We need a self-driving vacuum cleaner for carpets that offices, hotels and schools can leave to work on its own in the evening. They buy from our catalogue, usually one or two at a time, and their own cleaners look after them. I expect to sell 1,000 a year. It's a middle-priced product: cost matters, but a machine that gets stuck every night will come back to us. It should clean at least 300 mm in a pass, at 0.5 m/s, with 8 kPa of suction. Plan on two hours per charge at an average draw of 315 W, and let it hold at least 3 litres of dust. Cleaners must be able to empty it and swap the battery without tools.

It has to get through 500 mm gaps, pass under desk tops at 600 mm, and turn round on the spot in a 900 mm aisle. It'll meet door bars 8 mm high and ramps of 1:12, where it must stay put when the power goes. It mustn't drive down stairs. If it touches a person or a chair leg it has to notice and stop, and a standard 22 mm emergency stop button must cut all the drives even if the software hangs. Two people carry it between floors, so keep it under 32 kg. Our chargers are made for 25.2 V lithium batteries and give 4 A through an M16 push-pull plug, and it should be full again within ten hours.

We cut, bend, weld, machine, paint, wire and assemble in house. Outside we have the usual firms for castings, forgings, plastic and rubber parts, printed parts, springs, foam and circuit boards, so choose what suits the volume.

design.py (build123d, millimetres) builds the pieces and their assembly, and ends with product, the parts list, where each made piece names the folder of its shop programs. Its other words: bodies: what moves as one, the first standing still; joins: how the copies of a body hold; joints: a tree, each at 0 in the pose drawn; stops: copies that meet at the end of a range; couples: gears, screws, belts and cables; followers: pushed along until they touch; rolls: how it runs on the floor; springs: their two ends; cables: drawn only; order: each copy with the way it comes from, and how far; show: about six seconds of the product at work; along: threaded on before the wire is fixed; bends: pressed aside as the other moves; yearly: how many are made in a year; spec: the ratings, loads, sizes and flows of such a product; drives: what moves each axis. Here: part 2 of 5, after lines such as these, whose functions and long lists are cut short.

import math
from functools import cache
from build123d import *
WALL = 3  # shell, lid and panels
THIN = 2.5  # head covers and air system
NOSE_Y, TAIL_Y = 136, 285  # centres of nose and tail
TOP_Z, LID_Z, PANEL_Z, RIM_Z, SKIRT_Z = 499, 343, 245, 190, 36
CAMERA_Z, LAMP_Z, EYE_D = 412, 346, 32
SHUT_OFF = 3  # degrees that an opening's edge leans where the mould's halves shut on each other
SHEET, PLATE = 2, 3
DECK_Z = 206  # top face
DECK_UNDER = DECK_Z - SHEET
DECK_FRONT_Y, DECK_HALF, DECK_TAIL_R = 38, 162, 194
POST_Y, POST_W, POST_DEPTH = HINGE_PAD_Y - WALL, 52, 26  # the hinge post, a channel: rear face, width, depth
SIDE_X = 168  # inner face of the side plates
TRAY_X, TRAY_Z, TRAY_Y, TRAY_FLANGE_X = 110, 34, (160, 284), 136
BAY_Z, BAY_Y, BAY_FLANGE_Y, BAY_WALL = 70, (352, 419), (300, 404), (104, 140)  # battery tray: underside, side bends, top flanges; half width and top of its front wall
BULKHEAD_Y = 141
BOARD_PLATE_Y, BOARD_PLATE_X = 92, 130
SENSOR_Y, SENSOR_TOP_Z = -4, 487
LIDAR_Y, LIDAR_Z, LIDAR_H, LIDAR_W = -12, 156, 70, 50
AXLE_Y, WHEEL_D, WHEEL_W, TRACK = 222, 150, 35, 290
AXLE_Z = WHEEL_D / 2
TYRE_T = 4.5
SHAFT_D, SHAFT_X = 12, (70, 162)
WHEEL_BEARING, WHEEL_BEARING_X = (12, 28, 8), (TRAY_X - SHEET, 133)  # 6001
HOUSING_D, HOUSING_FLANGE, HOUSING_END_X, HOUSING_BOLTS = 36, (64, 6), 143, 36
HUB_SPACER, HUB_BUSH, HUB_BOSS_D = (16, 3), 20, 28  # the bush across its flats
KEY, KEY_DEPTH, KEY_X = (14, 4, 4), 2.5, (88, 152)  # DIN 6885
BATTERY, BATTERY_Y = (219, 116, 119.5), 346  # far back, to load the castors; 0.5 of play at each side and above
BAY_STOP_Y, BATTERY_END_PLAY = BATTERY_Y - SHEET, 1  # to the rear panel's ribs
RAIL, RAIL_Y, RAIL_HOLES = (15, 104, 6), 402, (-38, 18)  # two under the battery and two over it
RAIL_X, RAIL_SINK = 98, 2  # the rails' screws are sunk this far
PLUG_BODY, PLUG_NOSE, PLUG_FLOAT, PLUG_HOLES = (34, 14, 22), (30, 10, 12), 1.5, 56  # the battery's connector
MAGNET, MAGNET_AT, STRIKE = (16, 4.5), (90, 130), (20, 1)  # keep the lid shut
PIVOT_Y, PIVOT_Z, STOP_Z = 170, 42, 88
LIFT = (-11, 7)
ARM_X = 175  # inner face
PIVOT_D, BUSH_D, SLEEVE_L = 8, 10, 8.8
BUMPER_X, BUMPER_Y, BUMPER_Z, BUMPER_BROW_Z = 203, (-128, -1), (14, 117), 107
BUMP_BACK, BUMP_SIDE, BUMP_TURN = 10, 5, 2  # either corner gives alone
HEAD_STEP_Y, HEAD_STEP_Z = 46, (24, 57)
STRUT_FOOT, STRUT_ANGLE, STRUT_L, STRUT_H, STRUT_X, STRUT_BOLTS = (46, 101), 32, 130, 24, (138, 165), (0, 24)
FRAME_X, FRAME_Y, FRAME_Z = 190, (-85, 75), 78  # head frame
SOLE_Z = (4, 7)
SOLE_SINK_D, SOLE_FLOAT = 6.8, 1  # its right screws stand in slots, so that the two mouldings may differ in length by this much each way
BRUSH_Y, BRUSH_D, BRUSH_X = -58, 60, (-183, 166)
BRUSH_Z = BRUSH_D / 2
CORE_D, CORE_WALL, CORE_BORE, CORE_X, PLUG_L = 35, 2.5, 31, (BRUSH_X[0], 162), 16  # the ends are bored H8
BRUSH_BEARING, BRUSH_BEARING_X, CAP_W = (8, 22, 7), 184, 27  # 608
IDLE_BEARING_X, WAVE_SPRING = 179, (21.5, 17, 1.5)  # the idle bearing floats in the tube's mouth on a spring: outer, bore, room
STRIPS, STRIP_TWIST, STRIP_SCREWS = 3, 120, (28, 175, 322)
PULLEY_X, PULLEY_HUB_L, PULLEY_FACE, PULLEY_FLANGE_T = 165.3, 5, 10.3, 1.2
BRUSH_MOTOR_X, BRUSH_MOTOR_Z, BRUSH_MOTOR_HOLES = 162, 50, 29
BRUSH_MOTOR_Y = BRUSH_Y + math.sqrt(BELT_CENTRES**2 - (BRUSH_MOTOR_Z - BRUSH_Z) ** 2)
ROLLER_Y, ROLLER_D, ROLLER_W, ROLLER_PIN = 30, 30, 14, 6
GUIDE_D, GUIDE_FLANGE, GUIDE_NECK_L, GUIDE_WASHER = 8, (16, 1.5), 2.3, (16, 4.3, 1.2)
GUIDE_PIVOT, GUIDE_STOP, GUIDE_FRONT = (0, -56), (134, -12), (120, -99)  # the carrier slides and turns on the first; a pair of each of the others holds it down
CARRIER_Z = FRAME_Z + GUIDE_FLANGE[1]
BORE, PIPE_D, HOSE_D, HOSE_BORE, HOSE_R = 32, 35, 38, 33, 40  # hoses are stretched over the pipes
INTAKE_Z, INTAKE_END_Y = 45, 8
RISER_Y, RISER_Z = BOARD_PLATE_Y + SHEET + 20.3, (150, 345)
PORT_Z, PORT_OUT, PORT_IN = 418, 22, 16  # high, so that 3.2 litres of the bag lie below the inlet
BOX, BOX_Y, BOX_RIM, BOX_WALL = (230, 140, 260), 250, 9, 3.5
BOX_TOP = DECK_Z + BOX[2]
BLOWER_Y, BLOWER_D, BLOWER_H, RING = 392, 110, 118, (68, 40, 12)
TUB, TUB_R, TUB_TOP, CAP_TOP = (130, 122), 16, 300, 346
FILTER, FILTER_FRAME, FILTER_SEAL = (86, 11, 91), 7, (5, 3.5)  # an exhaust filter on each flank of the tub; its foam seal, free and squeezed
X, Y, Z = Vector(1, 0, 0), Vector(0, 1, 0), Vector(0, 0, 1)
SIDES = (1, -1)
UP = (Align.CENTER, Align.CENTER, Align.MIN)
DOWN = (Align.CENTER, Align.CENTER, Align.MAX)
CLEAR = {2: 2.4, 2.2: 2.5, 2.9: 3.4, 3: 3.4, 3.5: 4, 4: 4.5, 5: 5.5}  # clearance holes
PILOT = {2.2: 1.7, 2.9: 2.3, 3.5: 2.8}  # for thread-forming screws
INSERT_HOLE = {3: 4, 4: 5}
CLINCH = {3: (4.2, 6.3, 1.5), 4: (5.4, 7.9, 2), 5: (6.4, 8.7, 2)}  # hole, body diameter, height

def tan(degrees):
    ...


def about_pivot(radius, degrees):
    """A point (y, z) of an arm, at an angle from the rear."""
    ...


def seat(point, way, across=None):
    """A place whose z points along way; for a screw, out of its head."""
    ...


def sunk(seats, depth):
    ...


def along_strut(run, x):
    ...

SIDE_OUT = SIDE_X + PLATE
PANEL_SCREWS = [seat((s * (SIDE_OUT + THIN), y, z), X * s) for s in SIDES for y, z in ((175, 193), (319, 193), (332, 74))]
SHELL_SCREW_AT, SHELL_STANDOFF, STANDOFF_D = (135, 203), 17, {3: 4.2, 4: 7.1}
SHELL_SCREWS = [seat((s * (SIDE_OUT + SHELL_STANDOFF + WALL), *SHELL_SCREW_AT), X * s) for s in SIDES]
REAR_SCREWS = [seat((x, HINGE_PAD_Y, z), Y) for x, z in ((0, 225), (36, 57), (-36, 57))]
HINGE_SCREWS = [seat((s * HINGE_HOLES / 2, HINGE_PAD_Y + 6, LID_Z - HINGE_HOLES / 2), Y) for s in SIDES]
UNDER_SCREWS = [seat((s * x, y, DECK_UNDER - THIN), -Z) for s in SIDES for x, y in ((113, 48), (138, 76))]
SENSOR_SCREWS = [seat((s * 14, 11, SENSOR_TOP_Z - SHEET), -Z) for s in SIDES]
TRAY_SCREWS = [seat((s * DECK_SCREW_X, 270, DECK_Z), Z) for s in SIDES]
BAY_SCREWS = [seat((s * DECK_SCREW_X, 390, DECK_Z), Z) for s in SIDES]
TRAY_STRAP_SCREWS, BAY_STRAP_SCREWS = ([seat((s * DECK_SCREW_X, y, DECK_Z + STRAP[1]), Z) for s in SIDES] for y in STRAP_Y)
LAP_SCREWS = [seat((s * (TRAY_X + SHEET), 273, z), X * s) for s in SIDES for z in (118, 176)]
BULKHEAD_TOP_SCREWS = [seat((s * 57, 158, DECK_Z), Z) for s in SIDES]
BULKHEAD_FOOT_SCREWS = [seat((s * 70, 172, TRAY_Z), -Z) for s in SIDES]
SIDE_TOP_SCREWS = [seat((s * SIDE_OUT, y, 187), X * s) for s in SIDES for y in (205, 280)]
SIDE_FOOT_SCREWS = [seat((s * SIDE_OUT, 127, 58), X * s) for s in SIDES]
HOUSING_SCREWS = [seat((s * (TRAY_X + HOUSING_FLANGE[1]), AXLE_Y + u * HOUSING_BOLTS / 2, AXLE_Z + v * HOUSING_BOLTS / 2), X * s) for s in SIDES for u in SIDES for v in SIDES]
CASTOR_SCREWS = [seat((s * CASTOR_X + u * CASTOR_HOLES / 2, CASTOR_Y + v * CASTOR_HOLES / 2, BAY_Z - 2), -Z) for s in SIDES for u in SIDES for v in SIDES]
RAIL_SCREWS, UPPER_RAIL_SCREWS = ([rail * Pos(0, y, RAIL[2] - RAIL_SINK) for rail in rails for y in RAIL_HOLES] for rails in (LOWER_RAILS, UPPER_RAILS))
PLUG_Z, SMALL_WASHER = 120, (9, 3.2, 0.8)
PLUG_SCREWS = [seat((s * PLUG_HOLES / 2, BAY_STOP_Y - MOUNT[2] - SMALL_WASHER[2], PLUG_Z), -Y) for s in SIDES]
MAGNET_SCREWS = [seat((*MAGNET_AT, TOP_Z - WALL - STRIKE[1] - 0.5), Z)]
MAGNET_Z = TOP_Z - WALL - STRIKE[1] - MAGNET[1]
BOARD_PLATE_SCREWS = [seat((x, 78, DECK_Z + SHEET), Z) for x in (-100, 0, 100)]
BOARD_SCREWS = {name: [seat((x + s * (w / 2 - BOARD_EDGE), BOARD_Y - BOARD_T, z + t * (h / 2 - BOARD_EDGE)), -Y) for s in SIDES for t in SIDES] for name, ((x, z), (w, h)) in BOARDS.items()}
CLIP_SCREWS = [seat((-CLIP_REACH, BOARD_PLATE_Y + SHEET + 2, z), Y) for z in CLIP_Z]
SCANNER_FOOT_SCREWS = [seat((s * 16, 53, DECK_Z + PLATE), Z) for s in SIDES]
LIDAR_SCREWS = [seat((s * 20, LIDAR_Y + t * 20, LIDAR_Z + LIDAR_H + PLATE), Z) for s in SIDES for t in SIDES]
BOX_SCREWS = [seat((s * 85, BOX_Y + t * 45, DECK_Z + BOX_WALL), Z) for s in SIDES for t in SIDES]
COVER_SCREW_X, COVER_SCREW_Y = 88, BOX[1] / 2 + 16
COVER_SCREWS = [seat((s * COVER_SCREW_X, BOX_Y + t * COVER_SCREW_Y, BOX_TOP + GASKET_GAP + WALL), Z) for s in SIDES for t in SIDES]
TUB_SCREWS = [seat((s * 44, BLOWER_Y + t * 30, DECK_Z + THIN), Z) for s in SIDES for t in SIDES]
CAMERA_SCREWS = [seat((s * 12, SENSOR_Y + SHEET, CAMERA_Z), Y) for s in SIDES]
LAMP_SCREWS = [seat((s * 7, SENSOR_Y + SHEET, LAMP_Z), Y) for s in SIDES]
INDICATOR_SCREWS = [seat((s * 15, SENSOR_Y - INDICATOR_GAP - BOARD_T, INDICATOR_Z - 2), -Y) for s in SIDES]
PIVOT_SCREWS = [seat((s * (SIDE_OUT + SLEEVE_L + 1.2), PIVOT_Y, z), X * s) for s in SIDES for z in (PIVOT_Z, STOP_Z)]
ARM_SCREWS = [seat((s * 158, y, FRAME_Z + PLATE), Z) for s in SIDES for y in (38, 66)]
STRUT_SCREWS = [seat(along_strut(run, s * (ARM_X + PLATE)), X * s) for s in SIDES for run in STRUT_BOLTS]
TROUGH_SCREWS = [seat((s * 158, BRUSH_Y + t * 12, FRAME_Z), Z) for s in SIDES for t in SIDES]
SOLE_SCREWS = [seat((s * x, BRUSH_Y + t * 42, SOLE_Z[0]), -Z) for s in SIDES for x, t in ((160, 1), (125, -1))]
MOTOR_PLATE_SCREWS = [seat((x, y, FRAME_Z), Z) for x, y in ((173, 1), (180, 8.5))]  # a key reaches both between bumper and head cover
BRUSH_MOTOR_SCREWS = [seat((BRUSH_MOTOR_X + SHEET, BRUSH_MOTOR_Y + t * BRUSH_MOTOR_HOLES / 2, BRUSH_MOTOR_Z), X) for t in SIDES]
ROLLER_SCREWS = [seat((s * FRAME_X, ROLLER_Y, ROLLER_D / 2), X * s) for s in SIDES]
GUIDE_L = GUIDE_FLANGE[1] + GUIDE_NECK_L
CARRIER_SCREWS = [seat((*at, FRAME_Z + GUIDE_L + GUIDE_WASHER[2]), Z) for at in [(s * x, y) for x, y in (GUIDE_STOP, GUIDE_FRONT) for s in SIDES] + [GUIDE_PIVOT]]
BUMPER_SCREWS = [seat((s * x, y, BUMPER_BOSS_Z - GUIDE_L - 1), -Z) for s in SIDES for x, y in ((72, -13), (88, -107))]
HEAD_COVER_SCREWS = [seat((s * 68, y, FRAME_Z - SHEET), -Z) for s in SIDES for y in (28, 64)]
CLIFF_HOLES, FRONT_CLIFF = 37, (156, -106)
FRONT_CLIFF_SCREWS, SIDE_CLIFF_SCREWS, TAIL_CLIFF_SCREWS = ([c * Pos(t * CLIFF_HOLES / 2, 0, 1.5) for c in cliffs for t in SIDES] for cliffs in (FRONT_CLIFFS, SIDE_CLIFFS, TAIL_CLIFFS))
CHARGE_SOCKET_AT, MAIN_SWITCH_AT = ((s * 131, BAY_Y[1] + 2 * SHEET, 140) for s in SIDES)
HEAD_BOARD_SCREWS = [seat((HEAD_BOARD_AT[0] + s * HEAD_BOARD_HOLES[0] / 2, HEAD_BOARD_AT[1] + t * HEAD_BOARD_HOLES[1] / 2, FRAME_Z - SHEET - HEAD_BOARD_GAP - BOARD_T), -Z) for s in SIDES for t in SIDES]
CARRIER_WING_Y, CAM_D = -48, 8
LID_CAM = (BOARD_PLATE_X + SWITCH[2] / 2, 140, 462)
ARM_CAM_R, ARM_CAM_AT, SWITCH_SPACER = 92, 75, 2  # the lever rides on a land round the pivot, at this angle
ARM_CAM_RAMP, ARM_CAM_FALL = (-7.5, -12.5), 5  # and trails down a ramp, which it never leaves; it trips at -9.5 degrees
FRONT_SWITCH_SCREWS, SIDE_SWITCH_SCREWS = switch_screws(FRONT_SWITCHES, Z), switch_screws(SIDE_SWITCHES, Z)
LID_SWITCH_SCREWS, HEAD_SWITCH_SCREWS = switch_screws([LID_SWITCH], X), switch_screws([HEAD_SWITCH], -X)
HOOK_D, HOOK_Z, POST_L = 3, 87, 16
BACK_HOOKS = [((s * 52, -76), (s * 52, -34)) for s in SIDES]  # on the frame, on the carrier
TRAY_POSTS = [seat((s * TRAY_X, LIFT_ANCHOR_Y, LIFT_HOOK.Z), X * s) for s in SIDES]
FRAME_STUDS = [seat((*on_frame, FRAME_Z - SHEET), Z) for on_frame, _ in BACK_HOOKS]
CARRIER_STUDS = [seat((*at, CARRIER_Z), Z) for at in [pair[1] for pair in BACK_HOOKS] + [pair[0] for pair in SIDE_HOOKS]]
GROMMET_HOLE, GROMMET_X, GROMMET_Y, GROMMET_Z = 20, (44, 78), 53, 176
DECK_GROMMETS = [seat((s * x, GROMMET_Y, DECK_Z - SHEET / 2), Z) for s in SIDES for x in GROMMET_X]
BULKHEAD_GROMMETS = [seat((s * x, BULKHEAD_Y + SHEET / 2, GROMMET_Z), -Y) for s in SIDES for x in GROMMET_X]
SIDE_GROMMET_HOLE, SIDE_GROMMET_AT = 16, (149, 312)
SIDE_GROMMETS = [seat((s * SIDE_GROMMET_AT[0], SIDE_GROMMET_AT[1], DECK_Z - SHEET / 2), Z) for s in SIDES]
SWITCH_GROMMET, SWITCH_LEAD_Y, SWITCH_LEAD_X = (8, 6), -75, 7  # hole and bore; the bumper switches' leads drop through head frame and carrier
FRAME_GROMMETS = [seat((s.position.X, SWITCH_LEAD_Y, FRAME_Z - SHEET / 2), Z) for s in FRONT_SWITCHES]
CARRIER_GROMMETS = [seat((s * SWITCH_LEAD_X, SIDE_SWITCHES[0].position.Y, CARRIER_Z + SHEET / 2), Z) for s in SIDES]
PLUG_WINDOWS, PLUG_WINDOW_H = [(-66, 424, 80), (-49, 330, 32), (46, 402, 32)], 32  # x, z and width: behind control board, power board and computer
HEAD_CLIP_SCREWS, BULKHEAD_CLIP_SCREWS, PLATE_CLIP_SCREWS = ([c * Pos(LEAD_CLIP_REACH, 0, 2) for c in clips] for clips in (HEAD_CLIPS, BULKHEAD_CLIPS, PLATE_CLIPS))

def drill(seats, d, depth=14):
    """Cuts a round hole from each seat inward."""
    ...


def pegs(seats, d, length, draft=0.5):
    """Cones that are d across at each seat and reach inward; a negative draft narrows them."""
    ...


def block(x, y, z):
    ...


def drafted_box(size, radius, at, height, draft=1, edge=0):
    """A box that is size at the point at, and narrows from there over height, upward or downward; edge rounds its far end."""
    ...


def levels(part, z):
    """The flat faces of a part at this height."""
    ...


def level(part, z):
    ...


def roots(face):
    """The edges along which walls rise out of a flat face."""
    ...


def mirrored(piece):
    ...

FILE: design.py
@cache
def make_strut():
    """A ribbed channel along x, open toward +z: the lever of the counterbalance spring."""
    depth, reach = STRUT_X[1] - STRUT_X[0], ARM_X - STRUT_X[0]
    with BuildPart() as strut:
        with BuildSketch():
            with Locations((STRUT_L / 2, 0)):
                SlotCenterToCenter(STRUT_L, STRUT_H - 0.5)
        extrude(amount=depth, taper=-0.5)
        with BuildSketch(Plane.XY.offset(depth)) as pockets:  # two rows of pockets
            with Locations((76, 0)):
                with GridLocations(13.6, 10.5, 6, 2):
                    RectangleRounded(11.6, 8.5, 1.5)
            for end, reach_in in ((0, 33.8), (STRUT_L, -11.8)):  # and one at each end
                with Locations((end, 0)):
                    Circle((STRUT_H - 5) / 2)
                with Locations((end + reach_in / 2, 0)):
                    Rectangle(abs(reach_in), STRUT_H - 5)
                fillet(pockets.vertices().filter_by_position(Axis.X, end + reach_in - 0.01, end + reach_in + 0.01), 1.5)
        extrude(amount=THIN - depth, taper=0.7, mode=Mode.SUBTRACT)
        fillet(levels(strut.part, THIN).edges(), 1)
        faces = [seat((run, 0, reach), Z) for run in STRUT_BOLTS]
        add(pegs(faces, 8.8, reach - 1, 0.7))
        drill(faces, INSERT_HOLE[4], 6)
        add(pegs(sunk(faces, 6), 4.9, reach - 6 - THIN, -0.6), mode=Mode.SUBTRACT)
        with Locations((STRUT_L, 0, 0)):  # takes the spring's post
            Cone(4.6, 4.5, 8, align=UP)
            Cylinder(INSERT_HOLE[4] / 2, 8, align=UP, mode=Mode.SUBTRACT)
    return strut.part


STRUT_PLACES = [seat(along_strut(0, s * STRUT_X[0]), X * s, along_strut(1, 0) - along_strut(0, 0)) for s in SIDES]


# ================================================================ sheet metal but for the arms
def bent(across, span, path, t=SHEET):
    """A strip folded at right angles along path, with its metal to the left and an inner radius of t, drawn along the axis across."""
    corners = [Vector(*p) for p in path]
    lefts = [Z.cross((b - a).normalized()) * t for a, b in zip(corners, corners[1:])]
    far = [corners[0] + lefts[0], *(c + a + b for c, a, b in zip(corners[1:], lefts, lefts[1:])), corners[-1] + lefts[-1]]
    plane = {"x": Plane.YZ.offset(span[0]), "y": Plane.XZ.offset(-span[1]), "z": Plane.XY.offset(span[0])}[across]
    with BuildPart() as strip:
        with BuildSketch(plane) as section:
            Polygon(*corners, *far[::-1], align=None)
            for k in range(1, len(corners) - 1):
                outside, inside = (corners[k], far[k]) if lefts[k - 1].cross(lefts[k]).Z > 0 else (far[k], corners[k])
                fillet(section.vertices().sort_by_distance(inside)[0], t)
                fillet(section.vertices().sort_by_distance(outside)[0], 2 * t)
        extrude(amount=span[1] - span[0], dir=plane.z_dir)
    return strip.part


def both_sides(feature):
    return [feature, mirrored(feature)]


def nut_holes(seats, m, depth=14):
    drill(seats, CLINCH[m][0], depth)


@cache
def make_deck():
    with BuildPart() as deck:
        with BuildSketch(Plane.XY.offset(DECK_UNDER)):
            with Locations((0, NOSE_Y)):
                Circle(DECK_HALF + 6)
            with Locations((0, TAIL_Y)):
                Circle(DECK_TAIL_R)
            with Locations((0, NOSE_Y)):
                Rectangle(2 * DECK_HALF, TAIL_Y - NOSE_Y, align=(Align.CENTER, Align.MIN))
            with Locations((0, DECK_FRONT_Y)):
                Rectangle(2 * DECK_HALF, 500, align=(Align.CENTER, Align.MIN), mode=Mode.INTERSECT)
            with Locations((0, BOX_Y)):
                RectangleRounded(130, 90, 15, mode=Mode.SUBTRACT)
            with Locations((0, RISER_Y)):
                Circle(HOSE_D / 2 + 1, mode=Mode.SUBTRACT)
            with Locations((0, BLOWER_Y)):  # clears the stub of the blower tub's sprue
                Circle(6, mode=Mode.SUBTRACT)
            with Locations((0, POST_Y + 4)):  # a land for the hinge post's weld
                RectangleRounded(POST_W + 10, 30, 3, align=(Align.CENTER, Align.MAX))
        extrude(amount=SHEET)
        add(both_sides(bent("y", (192, 294), [(SIDE_X, 176), (SIDE_X, DECK_Z), (DECK_HALF - 5, DECK_Z)])))
        drill(TRAY_SCREWS + BAY_SCREWS + TRAY_STRAP_SCREWS + BAY_STRAP_SCREWS + BULKHEAD_TOP_SCREWS, CLEAR[5], 6)
        drill(UPPER_RAIL_SCREWS, CLEAR[3])
        nut_holes(SIDE_TOP_SCREWS, 5)
        nut_holes(BOARD_PLATE_SCREWS + SCANNER_FOOT_SCREWS + BOX_SCREWS + TUB_SCREWS + UNDER_SCREWS, 4)
        nut_holes(SIDE_CLIFF_SCREWS, 3)
        drill(sunk(DECK_GROMMETS, -2), GROMMET_HOLE)
        drill(sunk(SIDE_GROMMETS, -2), SIDE_GROMMET_HOLE)
    return deck.part


@cache
def make_hinge_post():
    """A channel of full depth, welded onto the deck."""
    half = POST_W / 2
    with BuildPart() as post:
        add(bent("z", (DECK_Z, LID_Z - 5), [(half, POST_Y - POST_DEPTH), (half, POST_Y), (-half, POST_Y), (-half, POST_Y - POST_DEPTH)]))
        nut_holes(HINGE_SCREWS, 5)
        nut_holes(REAR_SCREWS[:1], 4)
    return post.part


@cache
def make_base_tray():
    """Carries both gear motors inside and both bearing housings outside."""
    inner = TRAY_X - SHEET
    with BuildPart() as tray:
        add(bent("y", TRAY_Y, [(-TRAY_FLANGE_X, DECK_UNDER - SHEET), (-TRAY_X, DECK_UNDER - SHEET), (-TRAY_X, TRAY_Z), (TRAY_X, TRAY_Z), (TRAY_X, DECK_UNDER - SHEET), (TRAY_FLANGE_X, DECK_UNDER - SHEET)]))
        drill([seat((s * (inner + SHEET), AXLE_Y, AXLE_Z), X * s) for s in SIDES], HOUSING_D - 4 + 0.2, 4)
        drill(HOUSING_SCREWS + BULKHEAD_FOOT_SCREWS, CLEAR[5], 10)
        nut_holes(TRAY_SCREWS + TRAY_STRAP_SCREWS + LAP_SCREWS, 5, 8)
        nut_holes(TRAY_POSTS, 4, 4)
    return tray.part


@cache
def make_battery_tray():
    """Its front wall stops the battery; the connector floats in a window of that wall."""
    outer, (wall_x, wall_z) = TRAY_X + SHEET, BAY_WALL
    with BuildPart() as tray:
        add(bent("y", BAY_Y, [(-outer, DECK_UNDER - 10), (-outer, BAY_Z), (outer, BAY_Z), (outer, DECK_UNDER - 10)]))
        add(both_sides(block((TRAY_X, outer), (TRAY_Y[1] - 22, BAY_Y[0] + 1), (104, DECK_UNDER - 10))))  # laps the base tray
        add(both_sides(bent("y", BAY_FLANGE_Y, [(outer, DECK_UNDER - 15), (outer, DECK_UNDER - SHEET), (TRAY_FLANGE_X + 1, DECK_UNDER - SHEET)])))
        add(both_sides(bent("z", (115, 165), [(outer, BAY_Y[1] - 5), (outer, BAY_Y[1] + SHEET), (149, BAY_Y[1] + SHEET)])))  # ears for main switch and socket
        add(bent("x", (-wall_x, wall_x), [(BAY_STOP_Y, wall_z), (BAY_STOP_Y, BAY_Z), (BAY_Y[0] + 5, BAY_Z)]))
        with BuildSketch(Plane.XY.offset(BAY_Z)):  # the tail carries rails and cliff sensors
            half = [(106, BAY_Y[1] - 5), (106, 456), (94, 471), (48, 476)]
            Polygon(*half, *[(-x, y) for x, y in half[::-1]], align=None)
        extrude(amount=SHEET)
        add(bent("x", (-48, 48), [(POST_Y, 46), (POST_Y, BAY_Z + SHEET), (BAY_Y[1] - 5, BAY_Z + SHEET)]))
        with BuildSketch(Plane.XZ.offset(-BATTERY_Y)):
            with Locations((0, PLUG_Z)):
                RectangleRounded(PLUG_BODY[0] + 2 * PLUG_FLOAT, PLUG_BODY[2] + 2 * PLUG_FLOAT, PLUG_FLOAT)
        extrude(amount=SHEET, mode=Mode.SUBTRACT)
        drill(LAP_SCREWS, CLEAR[5], 4)
        nut_holes(BAY_SCREWS + BAY_STRAP_SCREWS + CASTOR_SCREWS, 5, 8)
        nut_holes(REAR_SCREWS[1:], 4, 6)
        nut_holes(RAIL_SCREWS + TAIL_CLIFF_SCREWS + PLUG_SCREWS, 3, 10)
        drill([seat(MAIN_SWITCH_AT, Y)], 20, 3)
        drill([seat(CHARGE_SOCKET_AT, Y)], 16.2, 3)
    return tray.part


@cache
def make_bulkhead():
    rear, foot = BULKHEAD_Y + SHEET, TRAY_Z + SHEET
    with BuildPart() as wall:
        with BuildSketch(Plane.XZ.offset(-rear)):
            half = [(150, foot + 6), (150, 136), (112, 152), (112, DECK_UNDER - 6)]
            Polygon(*half, *[(-x, z) for x, z in half[::-1]], align=None)
        extrude(amount=SHEET)
        add(bent("x", (-100, 100), [(rear + 27, DECK_UNDER), (BULKHEAD_Y, DECK_UNDER), (BULKHEAD_Y, foot), (rear + 40, foot)]))
        add(both_sides(bent("z", (46, 70), [(SIDE_X, 117), (SIDE_X, rear), (145, rear)])))
        nut_holes(BULKHEAD_TOP_SCREWS + BULKHEAD_FOOT_SCREWS + SIDE_FOOT_SCREWS, 5, 6)
        nut_holes(BULKHEAD_CLIP_SCREWS, 3, 6)
        drill(sunk(BULKHEAD_GROMMETS, -2), GROMMET_HOLE, 4)
    return wall.part


def left_of(seats):
    return [s for s in seats if s.position.X > 0]


@cache
def side_plate_blank():
    with BuildPart() as plate:
        with BuildSketch(Plane.YZ.offset(SIDE_X)) as outline:
            Polygon((118, 46), (156, 30), (186, 30), (206, 44), (344, 62), (344, 212), (124, 212), (124, 194), (158, 178), (158, 84), (118, 70), align=None)
            fillet(outline.vertices(), 5)
            with Locations((AXLE_Y + 6, AXLE_Z + 8)):
                Circle(26, mode=Mode.SUBTRACT)
            with Locations((292, 128)):
                RectangleRounded(56, 80, 12, mode=Mode.SUBTRACT)
        extrude(amount=PLATE)
        drill(left_of(SIDE_TOP_SCREWS + SIDE_FOOT_SCREWS), CLEAR[5])
        nut_holes(left_of(PIVOT_SCREWS), 5)
        nut_holes(left_of(PANEL_SCREWS), 4)
        drill(left_of(SHELL_SCREWS), STANDOFF_D[4], 25)
    return plate.part


SIDE_PLATE_TAPS = [seat((SIDE_OUT, s.position.Y, s.position.Z), X) for s in HEAD_SWITCH_SCREWS]


@cache
def make_side_plate():
    with BuildPart() as plate:
        add(side_plate_blank())
        drill(SIDE_PLATE_TAPS, 2)
    return plate.part


@cache
def make_board_plate():
    rear, top = BOARD_PLATE_Y + SHEET, LID_CAM[2] - 5
    with BuildPart() as plate:
        add(bent("z", (DECK_Z + 8, top), [(-BOARD_PLATE_X, rear + 18), (-BOARD_PLATE_X, BOARD_PLATE_Y), (BOARD_PLATE_X, BOARD_PLATE_Y), (BOARD_PLATE_X, rear + 18)]))
        add(block((BOARD_PLATE_X - SHEET, BOARD_PLATE_X), (rear + 10, LID_CAM[1] + 8), (top - 24, top)))  # carries the lid switch
        add([block((x - 8, x + 8), (BOARD_PLATE_Y, rear), (top - 1, TOP_Z - WALL)) for x in (-117, 35, 117)])  # the control deck rests on these lugs
        add(bent("x", (MAGNET_AT[0] - 16, MAGNET_AT[0] + 16), [(MAGNET_AT[1] + 10, MAGNET_Z), (BOARD_PLATE_Y, MAGNET_Z), (BOARD_PLATE_Y, top - 1)]))  # carries the lid's magnet
        add(bent("x", (-118, 118), [(BOARD_PLATE_Y - 24, DECK_Z), (rear, DECK_Z), (rear, DECK_Z + 12)]))
        with BuildSketch(Plane.XZ.offset(-rear)):
            for x, z, width in PLUG_WINDOWS:
                with Locations((x, z)):
                    RectangleRounded(width, PLUG_WINDOW_H, 6)
        extrude(amount=SHEET, mode=Mode.SUBTRACT)
        drill(BOARD_PLATE_SCREWS, CLEAR[4], 4)
        drill(LID_SWITCH_SCREWS, CLEAR[2], 10)
        nut_holes([s for seats in BOARD_SCREWS.values() for s in seats] + MAGNET_SCREWS, 3)
        nut_holes(CLIP_SCREWS, 5, 6)
        nut_holes(PLATE_CLIP_SCREWS, 3, 6)
    return plate.part


@cache
def make_scanner_bracket():
    top = LIDAR_Z + LIDAR_H
    with BuildPart() as bracket:
        add(bent("x", (-27, 27), [(LIDAR_Y - LIDAR_W / 2 - 2, top), (DECK_FRONT_Y - 8, top), (DECK_FRONT_Y - 8, DECK_Z), (63, DECK_Z)], PLATE))
        drill(SCANNER_FOOT_SCREWS, CLEAR[4], 4)
        drill(LIDAR_SCREWS, CLEAR[3], 4)
    return bracket.part


@cache
def make_sensor_bracket():
    """Hangs from the control deck; carries camera, lamp and indicator board."""
    with BuildPart() as bracket:
        add(bent("x", (-22, 22), [(20, SENSOR_TOP_Z), (SENSOR_Y, SENSOR_TOP_Z), (SENSOR_Y, LAMP_Z - 16)]))
        drill(SENSOR_SCREWS + CAMERA_SCREWS + LAMP_SCREWS, CLEAR[3], 4)
        nut_holes(INDICATOR_SCREWS, 3)
        drill([seat((0, SENSOR_Y + SHEET, z), Y) for z in (CAMERA_Z, LAMP_Z - 7)], 7, 4)  # leads
    return bracket.part


@cache
def make_head_frame():
    with BuildPart() as frame:
        add(bent("y", FRAME_Y, [(FRAME_X, SOLE_Z[1]), (FRAME_X, FRAME_Z), (-FRAME_X, FRAME_Z), (-FRAME_X, SOLE_Z[1])]))
        with BuildSketch(Plane.XY.offset(FRAME_Z)):  # tongues for the front guides
            with Locations(*[(s * (GUIDE_FRONT[0] - 3), GUIDE_FRONT[1] - GUIDE_FLANGE[0] / 2) for s in SIDES]):
                RectangleRounded(26, 30, 3, align=(Align.CENTER, Align.MIN))
        extrude(amount=-SHEET)
        with BuildSketch(Plane.YZ):
            with Locations((HEAD_STEP_Y - 4, HEAD_STEP_Z[1] + 2)):
                RectangleRounded(80, 80, 3, align=(Align.MIN, Align.MAX))
            with Locations((BRUSH_Y, BRUSH_Z - 20)):  # the bearing caps slide up into these slots
                SlotCenterToCenter(40, CAP_W + 0.2, rotation=90)
        extrude(amount=FRAME_X + 1, both=True, mode=Mode.SUBTRACT)
        with BuildSketch(Plane.XY.offset(FRAME_Z)):
            with Locations(*[(s.position.X, s.position.Y + BUMP_BACK / 2) for s in BUMPER_SCREWS if s.position.Y > FRAME_Y[0]]):
                RectangleRounded(14 + 2 * BUMP_SIDE, 14 + BUMP_BACK, 7)
            with Locations(*[(s.position.X, s.position.Y) for s in MOTOR_PLATE_SCREWS]):  # tension the belt
                SlotCenterToCenter(3, CLEAR[4], rotation=90)
        extrude(amount=-SHEET, mode=Mode.SUBTRACT)
        drill(TROUGH_SCREWS + HEAD_COVER_SCREWS, CLEAR[3.5], 4)
        drill(ROLLER_SCREWS, CLEAR[4], 4)
        drill(FRONT_SWITCH_SCREWS, CLEAR[2], 10)
        drill(sunk(FRAME_GROMMETS, -SHEET / 2), SWITCH_GROMMET[0], 4)
        nut_holes(ARM_SCREWS, 5, 6)
        nut_holes(CARRIER_SCREWS, 4, 8)
        nut_holes(HEAD_BOARD_SCREWS + HEAD_CLIP_SCREWS, 3, 9)
        drill(sunk(FRAME_STUDS, -SHEET), HOOK_D, 4)
    return frame.part


@cache
def make_carrier():
    """Floats on the head frame: it slides rearward and turns on its middle guide, so it cannot wedge. The bumper slides sideways on it."""
    slot, stroke = GUIDE_D + 0.4, GUIDE_D + BUMP_BACK
    wide = slot + 2 * (GUIDE_STOP[1] - GUIDE_PIVOT[1]) * tan(BUMP_TURN + 0.1)
    tip, wing = FRONT_CLIFF[0] + 24, (FRONT_CLIFF[1] - 6, FRONT_CLIFF[1] + 6)
    with BuildPart() as carrier:
        with BuildSketch(Plane.XY.offset(CARRIER_Z)) as outline:
            half = [(132, -118), (140, wing[0]), (tip, wing[0]), (tip, wing[1]), (140, wing[1]), (130, -90), (120, -90), (120, CARRIER_WING_Y), (146, CARRIER_WING_Y), (146, -4), (60, -4), (36, -40)]
            Polygon(*half, *[(-x, y) for x, y in half[::-1]], align=None)
            fillet(outline.vertices(), 2)
            with Locations((0, GUIDE_PIVOT[1] - BUMP_BACK / 2)):
                SlotOverall(stroke + 1, slot, rotation=90, mode=Mode.SUBTRACT)
            for (x, y), play in ((GUIDE_STOP, 0), (GUIDE_FRONT, 1)):  # the rear pair ends the stroke
                with Locations(*[(s * x, y - BUMP_BACK / 2) for s in SIDES]):
                    RectangleRounded(wide, stroke + play, 3, mode=Mode.SUBTRACT)
            with Locations(*[(s.position.X, s.position.Y) for s in BUMPER_SCREWS]):
                SlotOverall(2 * BUMP_SIDE + GUIDE_D, slot, mode=Mode.SUBTRACT)
            with Locations(*[(x, y - BUMP_BACK / 2) for (x, y), _ in BACK_HOOKS]):
                SlotCenterToCenter(BUMP_BACK, 6, rotation=90, mode=Mode.SUBTRACT)
        extrude(amount=SHEET)
        drill(sunk(CARRIER_STUDS, -SHEET), HOOK_D, 4)
        drill(SIDE_SWITCH_SCREWS, CLEAR[2], 10)
        drill(sunk(CARRIER_GROMMETS, -SHEET / 2), SWITCH_GROMMET[0], 4)
        nut_holes(FRONT_CLIFF_SCREWS, 3, 6)
    return carrier.part


@cache
def make_motor_plate():
    under = FRAME_Z - SHEET
    with BuildPart() as plate:
        add(bent("y", (-19, 30), [(FRAME_X - 2 * SHEET, under), (BRUSH_MOTOR_X, under), (BRUSH_MOTOR_X, BRUSH_MOTOR_Z - 18)]))
        drill([seat((BRUSH_MOTOR_X + SHEET, BRUSH_MOTOR_Y, BRUSH_MOTOR_Z), X)], 17.7, 4)
        drill(BRUSH_MOTOR_SCREWS, CLEAR[4], 4)
        nut_holes(MOTOR_PLATE_SCREWS, 4, 6)
    return plate.part


@cache
def arm_blank():
    """The foot bolts onto the head frame; the lobes carry pivot and stop slot."""
    outer, foot = ARM_X + PLATE, (28, FRAME_Y[1])
    reach = STOP_Z - PIVOT_Z
    with BuildPart() as arm:
        add(bent("y", foot, [(148, FRAME_Z), (outer, FRAME_Z), (outer, FRAME_Z + 12)], PLATE))
        with BuildSketch(Plane.YZ.offset(ARM_X)):
            Polygon((foot[0], FRAME_Z + 10), (foot[1] + 6, FRAME_Z + 10), (foot[1] + 10, 72), (PIVOT_Y, 66), (PIVOT_Y, 96), (66, 125), (foot[0] + 6, 108), align=None)
            with Locations((PIVOT_Y, STOP_Z - 2)):
                Circle(28)
            with Locations((PIVOT_Y, (PIVOT_Z + STOP_Z) / 2)):
                SlotCenterToCenter(reach, 28, rotation=90)
            with BuildLine():  # cam of the head switch
                land = CenterArc((PIVOT_Y, PIVOT_Z), ARM_CAM_R, ARM_CAM_AT + ARM_CAM_RAMP[0], LIFT[1] + 2 - ARM_CAM_RAMP[0])
                Polyline(land @ 1, about_pivot(reach, 100), about_pivot(reach, 62), about_pivot(ARM_CAM_R - ARM_CAM_FALL, ARM_CAM_AT + ARM_CAM_RAMP[1]), land @ 0)
            make_face()
            with BuildLine() as track:  # the stop slot
                CenterArc((PIVOT_Y, PIVOT_Z), reach, 90 + LIFT[0] + 0.12, LIFT[1] - LIFT[0] - 0.24)
            add(SlotArc(track.edge(), BUSH_D + 0.2, mode=Mode.PRIVATE), mode=Mode.SUBTRACT)
        extrude(amount=PLATE, dir=X)
        drill(left_of(ARM_SCREWS), CLEAR[5], 4)
        drill(left_of(STRUT_SCREWS), CLEAR[4], 4)
    return arm.part


@cache
def make_arm_left():
    with BuildPart() as arm:
        add(arm_blank())
        drill(PIVOT_SCREWS[:1], BUSH_D, 8)  # reamed H7
    return arm.part


@cache
def make_arm_right():
    return mirrored(make_arm_left())


FILTER_X = TUB[0] / 2 - (TUB_TOP - DECK_Z) * tan(1) + FILTER_SEAL[1]  # an exhaust filter's inner face at the deck; it leans with the tub's wall
FILTER_SEATS = [Pos(s * FILTER_X, BLOWER_Y, DECK_Z + FILTER[1] * tan(1)) * Rot(0, 0, 90 * s) * Rot(1, 0, 0) for s in SIDES]
HOLDER_X, HOLDER_H = (82, 114), 76

@cache
def make_filter_holder():
    """Two cheeks with a lead-in press an exhaust filter's frame onto its seal; the origin lies under the blower."""
    half, top, face = (FILTER[0] - FILTER_FRAME + SHEET) / 2, HOLDER_H, FILTER_X + FILTER[1]
    with BuildPart() as holder:
        add(bent("x", (face, HOLDER_X[1]), [(-half, top), (-half, 0), (half, 0), (half, top)]))
        with BuildSketch(Plane.XZ):
            bearing = [(face + z * tan(1), z) for z in (top - 9, 11)]
            Polygon((HOLDER_X[0], 0), (HOLDER_X[1], 0), (HOLDER_X[1], 8), (HOLDER_X[0] + 10, top), (HOLDER_X[0] + 3, top), *bearing, (HOLDER_X[0], 7), align=None)
        extrude(amount=half, both=True, mode=Mode.INTERSECT)
        nut_holes([seat((RAIL_X, s.position.Y - BLOWER_Y, SHEET), Z) for s in left_of(UPPER_RAIL_SCREWS)], 3)
    return holder.part


# ================================================================ turned pieces
def turned(profile):
    """A body of revolution about z through (diameter, z) corners."""
    with BuildPart() as body:
        with BuildSketch(Plane.XZ):
            Polygon(*[(d / 2, z) for d, z in profile], align=None)
        revolve(axis=Axis.Z)
    return body.part


SHAFT_SLIP, SHAFT_SEAT, SHAFT_COLLAR, SHAFT_TAP = SHAFT_D - 0.04, SHAFT_D + 0.01, 15, (5, 13, 16)  # 6001 seats k5; thread, its depth, drilled depth
SHAFT_PROFILE = [
    (SHAFT_SLIP - 1, SHAFT_X[0]), (SHAFT_SLIP, SHAFT_X[0] + 0.5), (SHAFT_SLIP, WHEEL_BEARING_X[0] - 0.5), (SHAFT_SEAT, WHEEL_BEARING_X[0]),
    (SHAFT_SEAT, WHEEL_BEARING_X[0] + WHEEL_BEARING[2]), (SHAFT_COLLAR, WHEEL_BEARING_X[0] + WHEEL_BEARING[2]), (SHAFT_COLLAR, WHEEL_BEARING_X[1]), (SHAFT_SEAT, WHEEL_BEARING_X[1]),
    (SHAFT_SEAT, WHEEL_BEARING_X[1] + WHEEL_BEARING[2]), (SHAFT_SLIP, WHEEL_BEARING_X[1] + WHEEL_BEARING[2] + 0.5), (SHAFT_SLIP, SHAFT_X[1] - 0.5), (SHAFT_SLIP - 1, SHAFT_X[1]),
]
KEY_FLOOR, SHAFT_CENTRE = SHAFT_D / 2 - KEY_DEPTH, 2.5


@cache
def make_wheel_shaft():
    m, thread, drilled = SHAFT_TAP
    with BuildPart() as shaft:
        add(turned([(0, SHAFT_X[0] + SHAFT_CENTRE), (2 * SHAFT_CENTRE * tan(30), SHAFT_X[0]), *SHAFT_PROFILE, (m, SHAFT_X[1]), (m, SHAFT_X[1] - thread), (4.2, SHAFT_X[1] - thread), (4.2, SHAFT_X[1] - drilled), (0, SHAFT_X[1] - drilled - 1.26)]))
        with BuildSketch(Plane.XZ.offset(-KEY_FLOOR)):
            with Locations(*[(0, x) for x in KEY_X]):
                SlotOverall(KEY[0], KEY[1], rotation=90)
        extrude(amount=-5, mode=Mode.SUBTRACT)
    return shaft.part


HOUSING_LIP_D, HOUSING_BORE_END = 24, WHEEL_BEARING_X[1] + WHEEL_BEARING[2]
HOUSING_SPIGOT_SIDE = [(HOUSING_D - 5, TRAY_X - SHEET), (HOUSING_D - 4, TRAY_X - SHEET + 0.5), (HOUSING_D - 4, TRAY_X), (HOUSING_FLANGE[0] - 1, TRAY_X), (HOUSING_FLANGE[0], TRAY_X + 0.5)]
HOUSING_NOSE_SIDE = [(HOUSING_FLANGE[0], TRAY_X + HOUSING_FLANGE[1] - 0.5), (HOUSING_FLANGE[0] - 1, TRAY_X + HOUSING_FLANGE[1]), (HOUSING_D, TRAY_X + HOUSING_FLANGE[1]), (HOUSING_D, HOUSING_END_X - 0.5), (HOUSING_D - 1, HOUSING_END_X)]
HOUSING_BORE = [(HOUSING_LIP_D, HOUSING_END_X), (HOUSING_LIP_D, HOUSING_BORE_END), (WHEEL_BEARING[1], HOUSING_BORE_END), (WHEEL_BEARING[1], TRAY_X - SHEET + 0.5), (WHEEL_BEARING[1] + 1, TRAY_X - SHEET)]  # H7


@cache
def make_bearing_housing():
    with BuildPart() as housing:
        add(turned(HOUSING_SPIGOT_SIDE + HOUSING_NOSE_SIDE + HOUSING_BORE))
        with Locations((0, 0, TRAY_X)):
            with GridLocations(HOUSING_BOLTS, HOUSING_BOLTS, 2, 2):
                Cylinder(CLEAR[5] / 2, HOUSING_FLANGE[1], align=UP, mode=Mode.SUBTRACT)
    return housing.part


SLEEVE_COLLAR = (14, ARM_X - SIDE_OUT - 1.1)
SLEEVE_PROFILE = [(SLEEVE_COLLAR[0], 0), SLEEVE_COLLAR, (PIVOT_D - 0.04, SLEEVE_COLLAR[1]), (PIVOT_D - 0.04, SLEEVE_L - 0.3), (PIVOT_D - 0.64, SLEEVE_L)]
SLEEVE_BORE = 5.2


@cache
def make_pivot_sleeve():
    return turned([(SLEEVE_BORE, 0), *SLEEVE_PROFILE, (SLEEVE_BORE, SLEEVE_L)])


AXLE_PIN_L, AXLE_HEAD, AXLE_TAP = ROLLER_W + 0.5, (11, 2), (4, 8, 11)
AXLE_PROFILE = [(AXLE_HEAD[0], -AXLE_PIN_L - AXLE_HEAD[1]), (AXLE_HEAD[0], -AXLE_PIN_L), (ROLLER_PIN + 1.9, -AXLE_PIN_L), (ROLLER_PIN + 1.9, -0.3), (ROLLER_PIN + 1.3, 0)]


@cache
def make_roller_axle():
    m, thread, drilled = AXLE_TAP
    return turned([(0, AXLE_PROFILE[0][1]), *AXLE_PROFILE, (m, 0), (m, -thread), (3.3, -thread), (3.3, -drilled), (0, -drilled - 1)])


PLUG_D, STUB_FLANGE_L, PIN_D = CORE_BORE + 0.06, 3, 4  # pressed into the tube, and pinned
IDLE_PLUG_X = STUB_FLANGE_L - IDLE_BEARING_X
STUB_PLUG = [(PLUG_D - 1, -PLUG_L), (PLUG_D, -PLUG_L + 0.5), (PLUG_D, 0)]


def journal(start, reach):
    """A neck from start, and a seat for a 608 bearing from reach, with play for retaining compound."""
    seat_d, end = BRUSH_BEARING[0] - 0.03, reach + BRUSH_BEARING[2]
    return [(9.98, start), (9.98, reach), (seat_d, reach), (seat_d, end - 0.4), (seat_d - 0.8, end)]


DRIVE_STUB = [*STUB_PLUG, (CORE_D - 0.4, 0), (CORE_D - 0.4, STUB_FLANGE_L), *journal(STUB_FLANGE_L, BRUSH_BEARING_X - CORE_X[1])]
IDLE_STUB = [*STUB_PLUG, *journal(0, STUB_FLANGE_L)]


def stub(profile):
    with BuildPart() as end:
        add(turned([(0, -PLUG_L), *profile, (0, profile[-1][1])]))
        with Locations((0, 0, -PLUG_L / 2)):
            Cylinder(PIN_D / 2, CORE_D, rotation=(0, 90, 0), mode=Mode.SUBTRACT)
    return end.part


@cache
def make_drive_stub():
    return stub(DRIVE_STUB)


@cache
def make_idle_stub():
    return stub(IDLE_STUB)


# ================================================================ sawn pieces
STRIP_L, STRIP_BACK = BRUSH_X[1] - BRUSH_X[0], 2


def strip_seat(run, number=0, radius=CORE_D / 2 + STRIP_BACK):
    """A radial place on a bristle strip, in the brush's coordinates: z is the robot's x."""
    a = math.radians(STRIP_TWIST * run / STRIP_L + 360 * number / STRIPS + 30)
    way = Vector(math.cos(a), math.sin(a), 0)
    return seat(way * radius + Z * (BRUSH_X[0] + run), way, Z)


STRIP_SEATS = [strip_seat(run, k) for k in range(STRIPS) for run in STRIP_SCREWS]
PIN_Z = (IDLE_PLUG_X + PLUG_L / 2, CORE_X[1] - PLUG_L / 2)
IDLE_BORE, DRIVE_BORE = ([(CORE_BORE + 1, end), (CORE_BORE, end + math.copysign(0.5, floor - end)), (CORE_BORE, floor), (CORE_D - 2 * CORE_WALL, floor)]
                         for end, floor in ((CORE_X[0], IDLE_PLUG_X + PLUG_L), (CORE_X[1], CORE_X[1] - PLUG_L - 1)))


@cache
def make_brush_tube():
    """The idle stub lies deep in it, so that its mouth runs round the idle cap's nose and keeps threads from the bearing."""
    with BuildPart() as tube:
        add(turned([(CORE_D, CORE_X[0]), (CORE_D, CORE_X[1]), *DRIVE_BORE, *IDLE_BORE[::-1]]))
        with Locations(*[(0, 0, z) for z in PIN_Z]):
            Cylinder(PIN_D / 2, 2 * CORE_D, rotation=(0, 90, 0), mode=Mode.SUBTRACT)
        drill(STRIP_SEATS, PILOT[2.9], 7)
    return tube.part


def pipe(outer, inner, length):
    return turned([(inner, 0), (outer, 0), (outer, length), (inner, length)])


@cache
def make_riser():
    return pipe(PIPE_D, BORE, RISER_Z[1] - RISER_Z[0])


RAIL_SINK_D = 2.24 * 3 + 2 * RAIL_SINK  # ISO 10642 M3


@cache
def make_battery_rail():
    with BuildPart() as rail:
        Box(*RAIL, align=UP)
        with Locations(*[(0, y, RAIL[2]) for y in RAIL_HOLES]):
            CounterSinkHole(CLEAR[3] / 2, RAIL_SINK_D / 2, counter_sink_angle=90)
    return rail.part


LIP, LIP_Y, LIP_GROOVE = (2 * FRAME_X - 20, 2, 5.2), BRUSH_Y + 30, 1.6
LIP_TABS, LIP_TAB_PITCH, LIP_TAB_W, LIP_BARB = 8, 44, 10, 0.7


@cache
def make_rear_lip():
    """Its barbed tabs are pulled up through slots in the sole plate."""
    half, neck = LIP_TAB_W / 2, SOLE_Z[1] - SOLE_Z[0] - LIP_GROOVE
    tab = [(half, -1), (half, neck), (half + LIP_BARB, neck), (half + LIP_BARB, neck + 0.6), (half - 1, neck + 3)]
    with BuildPart() as lip:
        with BuildSketch(Plane.XZ):
            Rectangle(LIP[0], LIP[2], align=(Align.CENTER, Align.MAX))
            with GridLocations(LIP_TAB_PITCH, 0, LIP_TABS, 1):
                Polygon(*tab, *[(-x, z) for x, z in tab[::-1]], align=None)
        extrude(amount=LIP[1] / 2, both=True)
    return lip.part


HUB_START = HOUSING_BORE_END + HUB_SPACER[1] - TRACK / 2
KEYWAY_TOP = SHAFT_D / 2 + 1.8  # DIN 6885
DIMPLE_D, DIMPLE_DEPTH = 4, 1
DIMPLES = [seat((0, s * HUB_BUSH / 2, (HUB_START + WHEEL_W / 2) / 2), Y * s) for s in SIDES]


@cache
def hub_bush_blank():
    """Hexagon bar with two drilled dimples, by which the moulding holds it."""
    with BuildPart() as bush:
        with BuildSketch(Plane.XY.offset(HUB_START)):
            RegularPolygon(HUB_BUSH / 2, 6, major_radius=False)
        extrude(amount=WHEEL_W / 2 - HUB_START)
        with Locations(*DIMPLES):
            add(turned([(0, 0), (DIMPLE_D, 0), (DIMPLE_D, -DIMPLE_DEPTH), (0, -DIMPLE_DEPTH - DIMPLE_D / 2 * tan(31))]), mode=Mode.SUBTRACT)
    return bush.part


@cache
def make_hub_bush():
    """Takes the key's load and the end screw's clamping."""
    with BuildPart() as bush:
        add(hub_bush_blank())
        with BuildSketch():
            Circle(SHAFT_D / 2)
            Rectangle(KEYWAY_TOP, KEY[1], align=(Align.MIN, Align.CENTER))
        extrude(amount=WHEEL_W, both=True, mode=Mode.SUBTRACT)
    return bush.part


# ================================================================ hidden mouldings
RIM_R = WHEEL_D / 2 - TYRE_T
RIM_DRAFT = WHEEL_W * tan(0.5)


@cache
def make_wheel_hub():
    """A dish that overhangs the bearing housing; z points out of the robot."""
    half = WHEEL_W / 2
    with BuildPart() as hub:
        add(turned([(0, HUB_START), (HUB_BOSS_D, HUB_START), (HUB_BOSS_D + 0.4, half - 3), (2 * (RIM_R - 3 - RIM_DRAFT), half - 3), (2 * RIM_R - 6, -half), (2 * RIM_R, -half), (2 * (RIM_R - RIM_DRAFT), half), (0, half)]))
        with BuildSketch(Plane.XY.offset(half - 2)):
            with PolarLocations((RIM_R + 7) / 2, 6):
                Rectangle(RIM_R - 11, 2.2)
        extrude(amount=3 - half, taper=0.5)
        fillet(levels(hub.part, half - 3).edges(), 1.2)
        add(hub_bush_blank(), mode=Mode.SUBTRACT)
    return hub.part


@cache
def make_tyre():
    half = WHEEL_W / 2
    with BuildPart() as tyre:
        add(turned([(2 * RIM_R, -half), (WHEEL_D - 0.4, -half), (WHEEL_D, 0), (WHEEL_D - 0.4, half), (2 * (RIM_R - RIM_DRAFT), half)]))
        fillet(tyre.edges().filter_by(GeomType.CIRCLE).sort_by(SortBy.RADIUS)[-3:-1], 2.5)
        with BuildSketch(Plane.XY.offset(half - 11)):  # tread notches on both shoulders
            with PolarLocations(WHEEL_D / 2, 36):
                Rectangle(2.4, 2.5)
        notches = extrude(amount=12, taper=-1, mode=Mode.SUBTRACT)
        add(mirror(notches, Plane.XY, mode=Mode.PRIVATE), mode=Mode.SUBTRACT)
    return tyre.part


TROUGH_R, TROUGH_X = BRUSH_D / 2 + 3, (SHEET + 0.2 - FRAME_X, PULLEY_X + PULLEY_HUB_L - 0.8)
HUB_SLOT_R = 11.5


@cache
def trough_body(grow):
    """The brush chamber, open below and at its right end, grown outward."""
    r, low = TROUGH_R + grow, SOLE_Z[1] - (0 if grow == THIN else 2)
    with BuildPart() as body:
        with BuildSketch(Plane.YZ.offset(TROUGH_X[0] - (0 if grow == THIN else 40))):
            with BuildLine():
                roof = ThreePointArc((BRUSH_Y - r, BRUSH_Z), (BRUSH_Y, BRUSH_Z + r), (BRUSH_Y + r, BRUSH_Z))
                lean = (BRUSH_Z - low) * tan(SHUT_OFF)
                Polyline(roof @ 1, (BRUSH_Y + r + lean, low), (BRUSH_Y - r - lean, low), roof @ 0)
            make_face()
        extrude(amount=450, dir=X)
        split(bisect_by=Plane(origin=(TROUGH_X[1] - THIN + grow, 0, BRUSH_Z + 10), z_dir=(-1, 0, -tan(0.5))), keep=Keep.TOP)
        if not grow:
            fillet(body.faces().sort_by(Axis.X)[-1].edges().sort_by(Axis.Z)[1:], THIN / 2)
    return body.part


def hub_slot_half(z):
    return HUB_SLOT_R + (BRUSH_Z - z) * tan(SHUT_OFF)


@cache
def hub_slot():
    """Lets the pulley's hub up through the chamber's end wall."""
    with BuildPart() as slot:
        with BuildSketch(Plane.YZ.offset(TROUGH_X[1] - 6)):
            with BuildLine():
                top = ThreePointArc((BRUSH_Y - HUB_SLOT_R, BRUSH_Z), (BRUSH_Y, BRUSH_Z + HUB_SLOT_R), (BRUSH_Y + HUB_SLOT_R, BRUSH_Z))
                Polyline(top @ 1, (BRUSH_Y + hub_slot_half(0), 0), (BRUSH_Y - hub_slot_half(0), 0), top @ 0)
            make_face()
        extrude(amount=60, dir=X)
    return slot.part


INTAKE = [seat((0, INTAKE_END_Y, INTAKE_Z), Y)]


def intake_bore():
    return pegs(INTAKE, BORE, 52, -0.5)


@cache
def make_brush_housing():
    feet = [seat((s.position.X, s.position.Y, SOLE_Z[1]), -Z) for s in SOLE_SCREWS]
    tops = sunk(TROUGH_SCREWS, SHEET)
    with BuildPart() as housing:
        add(trough_body(THIN))
        with BuildSketch(Plane.XY.offset(SOLE_Z[1])):
            with Locations((TROUGH_X[0], BRUSH_Y)):
                Rectangle(TROUGH_X[1] - TROUGH_X[0] - 1, 2 * TROUGH_R + 11, align=(Align.MIN, Align.CENTER))
            for x, y, _ in (s.position for s in SOLE_SCREWS):
                SlotCenterPoint((x, (y + BRUSH_Y) / 2), (x, y), 10)
        extrude(amount=THIN)
        ledge = levels(housing.part, SOLE_Z[1] + THIN).edges()
        fillet(ledge.filter_by(lambda edge: edge.length > FRAME_X and abs(edge.center().Y - BRUSH_Y) < TROUGH_R + 5), THIN / 2)
        add([pegs(feet, 8, 7, -0.5), pegs(tops, 7, 16)])
        fillet([edge for face in housing.faces() for edge in roots(face)], 0.8)
        with Locations(*INTAKE):  # the hose wedges onto this taper
            add(turned([(0, 0), (PIPE_D - 0.3, 0), (PIPE_D + 0.9, -20), (PIPE_D + 1.6, -57), (0, -57)]))
        add([trough_body(0), hub_slot(), intake_bore(), pegs(tops, PILOT[3.5], 11, -0.3)], mode=Mode.SUBTRACT)
        drill(feet, INSERT_HOLE[3], 8)
    return housing.part


SOLE_Y, SOLE_SLOT = (BRUSH_Y - 40, BRUSH_Y + 48), 46
# The ski lifts the head onto thresholds of 10. Outside the cliff sensors it is short and steep, so that all of it lies behind the swept bumper's stroke
SKI, SKI_END = (6, 7.5, 17), (0, 0, 7)  # ahead of the plate: where its underside and its top start to rise, and its tip
SKI_TIP_Z, SKI_TIP_T = BUMPER_Z[0] - 1, 2


def ski_section(ski):
    """Points (y, z) from its top, round its tip, to its underside."""
    under, top, tip = (SOLE_Y[0] - reach for reach in ski)
    return [(top, SOLE_Z[1]), (tip, SKI_TIP_Z), (tip, SKI_TIP_Z - SKI_TIP_T), (under, SOLE_Z[0])]


def countersunk_slot():
    """Runs along x; its flanks take the head of an ISO 10642 M3."""
    with BuildPart() as slot:
        for d, depth, taper in ((SOLE_SINK_D, (SOLE_SINK_D - CLEAR[3]) / 2, 45), (CLEAR[3], 5, 0)):
            with BuildSketch():
                SlotCenterToCenter(2 * SOLE_FLOAT, d)
            extrude(amount=-depth, taper=taper)
    return slot.part


@cache
def make_sole_plate():
    with BuildPart() as sole:
        for ski, start, end in ((SKI, 0, FRONT_CLIFF[0]), (SKI_END, FRONT_CLIFF[0], FRAME_X)):
            with BuildSketch(Plane.YZ.offset(start)):
                Polygon((SOLE_Y[1], SOLE_Z[0]), (SOLE_Y[1], SOLE_Z[1]), *ski_section(ski), align=None)
            extrude(amount=end - start)
        mirror(about=Plane.YZ)
        with BuildSketch(Plane.XY.offset(SOLE_Z[0])):
            with Locations((sum(BRUSH_X) / 2, BRUSH_Y)):
                RectangleRounded(STRIP_L + 1, SOLE_SLOT, 2)
        extrude(amount=5, mode=Mode.SUBTRACT)
        with BuildSketch():  # the front cliff sensors look down through these notches
            with Locations(*[(s * FRONT_CLIFF[0], SOLE_Y[0]) for s in SIDES]):
                RectangleRounded(32, 30, 3, align=(Align.CENTER, Align.MAX))
        extrude(amount=SKI_TIP_Z, mode=Mode.SUBTRACT)
        for z, t in ((SOLE_Z[1], 2.3), (SOLE_Z[1] + 18, 1.9)):  # a tongue shuts the slot under the pulley's hub
            with BuildSketch(Plane.XY.offset(z)):
                with Locations((TROUGH_X[1] - 1.1, BRUSH_Y)):
                    RectangleRounded(t, 2 * hub_slot_half(z) - 0.5, 0.5)
        loft(ruled=True)
        with Locations((TROUGH_X[1], BRUSH_Y, BRUSH_Z)):
            Cylinder(11, 10, rotation=(0, 90, 0), mode=Mode.SUBTRACT)
        with Locations(*left_of(SOLE_SCREWS)):
            CounterSinkHole(CLEAR[3] / 2, SOLE_SINK_D / 2, depth=5, counter_sink_angle=90)
        with Locations(*[s for s in SOLE_SCREWS if s.position.X < 0]):
            add(countersunk_slot(), mode=Mode.SUBTRACT)
        with Locations((0, LIP_Y, SOLE_Z[0])):
            Box(LIP[0] + 0.4, LIP[1] + 0.2, LIP_GROOVE, align=UP, mode=Mode.SUBTRACT)
            with GridLocations(LIP_TAB_PITCH, 0, LIP_TABS, 1):
                Box(LIP_TAB_W + 0.2, LIP[1] + 0.2, 5, align=UP, mode=Mode.SUBTRACT)
    return sole.part


CAP_FLANGE_L, CAP_L = FRAME_X - SHEET - 0.1 - BRUSH_BEARING_X, 9.5
CAP_SEAT_D, IDLE_SEAT_D = BRUSH_BEARING[1] - 0.06, BRUSH_BEARING[1] + 0.06  # a press fit and a sliding fit, bored after moulding
IDLE_NOSE = (CORE_BORE - 3, IDLE_BEARING_X - BRUSH_BEARING_X - 0.5)  # diameter, z of its face
IDLE_FLOOR = IDLE_BEARING_X + BRUSH_BEARING[2] + WAVE_SPRING[2] - BRUSH_BEARING_X


@cache
def brush_cap(length):
    """Rides in the frame's slot and stands on the sole plate; its flange has a lead-in."""
    foot = BRUSH_Z - SOLE_Z[1]
    with BuildPart() as cap:
        for width, height in ((CAP_W + 6, CAP_FLANGE_L), (CAP_W, length)):
            with BuildSketch():
                Circle(width / 2)
                Rectangle(width, foot, align=(Align.CENTER, Align.MAX))
            extrude(amount=height, taper=0.6)
            if width > CAP_W:
                chamfer(cap.faces().sort_by(Axis.Z)[-1].edges().sort_by(Axis.Y)[1:], 1)
        with BuildSketch():
            with Locations((0, THIN - foot)):
                Rectangle(CAP_W - 2 * THIN, 14, align=(Align.CENTER, Align.MIN))
            Circle(CAP_W / 2 + 0.5, mode=Mode.SUBTRACT)
        extrude(amount=length - THIN, taper=0.6, mode=Mode.SUBTRACT)
    return cap.part


@cache
def bearing_cap_blank():
    """Holds the 608 bearing beside the pulley."""
    floor = BRUSH_BEARING[2]
    with BuildPart() as cap:
        add(brush_cap(CAP_L))
        add(turned([(0, 0), (CAP_SEAT_D + 1, 0), (CAP_SEAT_D - 0.6, 0.8), (CAP_SEAT_D - 0.8, floor), (18, floor), (18, floor + 0.8), (0, floor + 0.8)]), mode=Mode.SUBTRACT)
    return cap.part


@cache
def idle_cap_blank():
    """Pulls off its bearing by hand; it gives on its spring, which takes up the brush's length."""
    d, face = IDLE_NOSE
    with BuildPart() as cap:
        add([brush_cap(IDLE_FLOOR + 3), turned([(0, face), (d - 0.4, face), (d - 0.2, 0), (0, 0)])])
        add(turned([(0, face), (IDLE_SEAT_D + 1, face), (IDLE_SEAT_D - 0.6, face + 0.8), (IDLE_SEAT_D - 0.8, IDLE_FLOOR), (0, IDLE_FLOOR)]), mode=Mode.SUBTRACT)
    return cap.part


@cache
def make_idle_cap():
    with BuildPart() as cap:
        add(idle_cap_blank())
        with Locations((0, 0, IDLE_FLOOR)):
            Cylinder(IDLE_SEAT_D / 2, IDLE_FLOOR - IDLE_NOSE[1], align=DOWN, mode=Mode.SUBTRACT)
    return cap.part


@cache
def make_bearing_cap():
    with BuildPart() as cap:
        add(bearing_cap_blank())
        Cylinder(CAP_SEAT_D / 2, BRUSH_BEARING[2], align=UP, mode=Mode.SUBTRACT)
    return cap.part


@cache
def make_roller():
    bore, half = ROLLER_PIN + 2.1, ROLLER_W / 2
    outside = [(ROLLER_D - 2, half), (ROLLER_D - 0.2, half - 1), (ROLLER_D, 0)]
    face = [(bore, half), (bore + 4.6, half), (bore + 4.8, 1.3), (ROLLER_D - 5.4, 1.3), (ROLLER_D - 5.2, half), *outside]
    return turned(face + [(d, -z) for d, z in face[-2::-1]])


@cache
def make_guide():
    """The carrier's slots slide between this bush's flange and a washer."""
    return turned([(4.3, 0), (GUIDE_FLANGE[0], 0), GUIDE_FLANGE, (GUIDE_D, GUIDE_FLANGE[1]), (GUIDE_D, GUIDE_L), (4.3, GUIDE_L)])


@cache
def box_body(inset):
    return drafted_box((BOX[0] - 2 * inset, BOX[1] - 2 * inset), 16 - inset, (0, BOX_Y, BOX_TOP + 0.01 * bool(inset)), inset - BOX[2] - 0.01 * bool(inset), edge=1.5 * BOX_WALL - inset)


BOX_WALL_Y = BOX[1] / 2 - (BOX_TOP - PORT_Z) * tan(1)
PORTS = [seat((0, BOX_Y + t * BOX_WALL_Y, PORT_Z), Y * t, Z) for t in (-1, 1)]
EARS = [(s.position.X, s.position.Y) for s in COVER_SCREWS]


def box_rim(z):
    with BuildSketch(Plane.XY.offset(z)) as rim:
        with Locations((0, BOX_Y)):
            RectangleRounded(BOX[0] + 2 * BOX_RIM, BOX[1] + 2 * BOX_RIM, 16 + BOX_RIM)
            with GridLocations(2 * COVER_SCREW_X, 0, 2, 1):
                SlotCenterToCenter(2 * COVER_SCREW_Y, 18, rotation=90)
    return rim.sketch


@cache
def make_dust_box():
    ears = [seat((*at, BOX_TOP), Z) for at in EARS]
    with BuildPart() as box:
        add(box_body(0))
        extrude(box_rim(BOX_TOP), amount=-WALL)
        fillet(roots(level(box.part, BOX_TOP - WALL)), BOX_WALL / 2)
        add(pegs(ears, 9.2, 10, -0.5))
        add(box_body(BOX_WALL), mode=Mode.SUBTRACT)
        drill(ears, INSERT_HOLE[4], 8)
        drill(BOX_SCREWS, CLEAR[4], 4)
        drill(sunk(PORTS[:1], -1), PIPE_D + 0.2, 6)
        add(pegs(sunk(PORTS[:1], -1), PIPE_D + 4.2, 2.2, -45), mode=Mode.SUBTRACT)  # clears the root of the inlet port's flange
        drill(sunk(PORTS[1:], -1), PIPE_D + 0.3 + 2 * PORT_ROOT_R, 6)  # takes the root of the outlet port's spigot
    return box.part
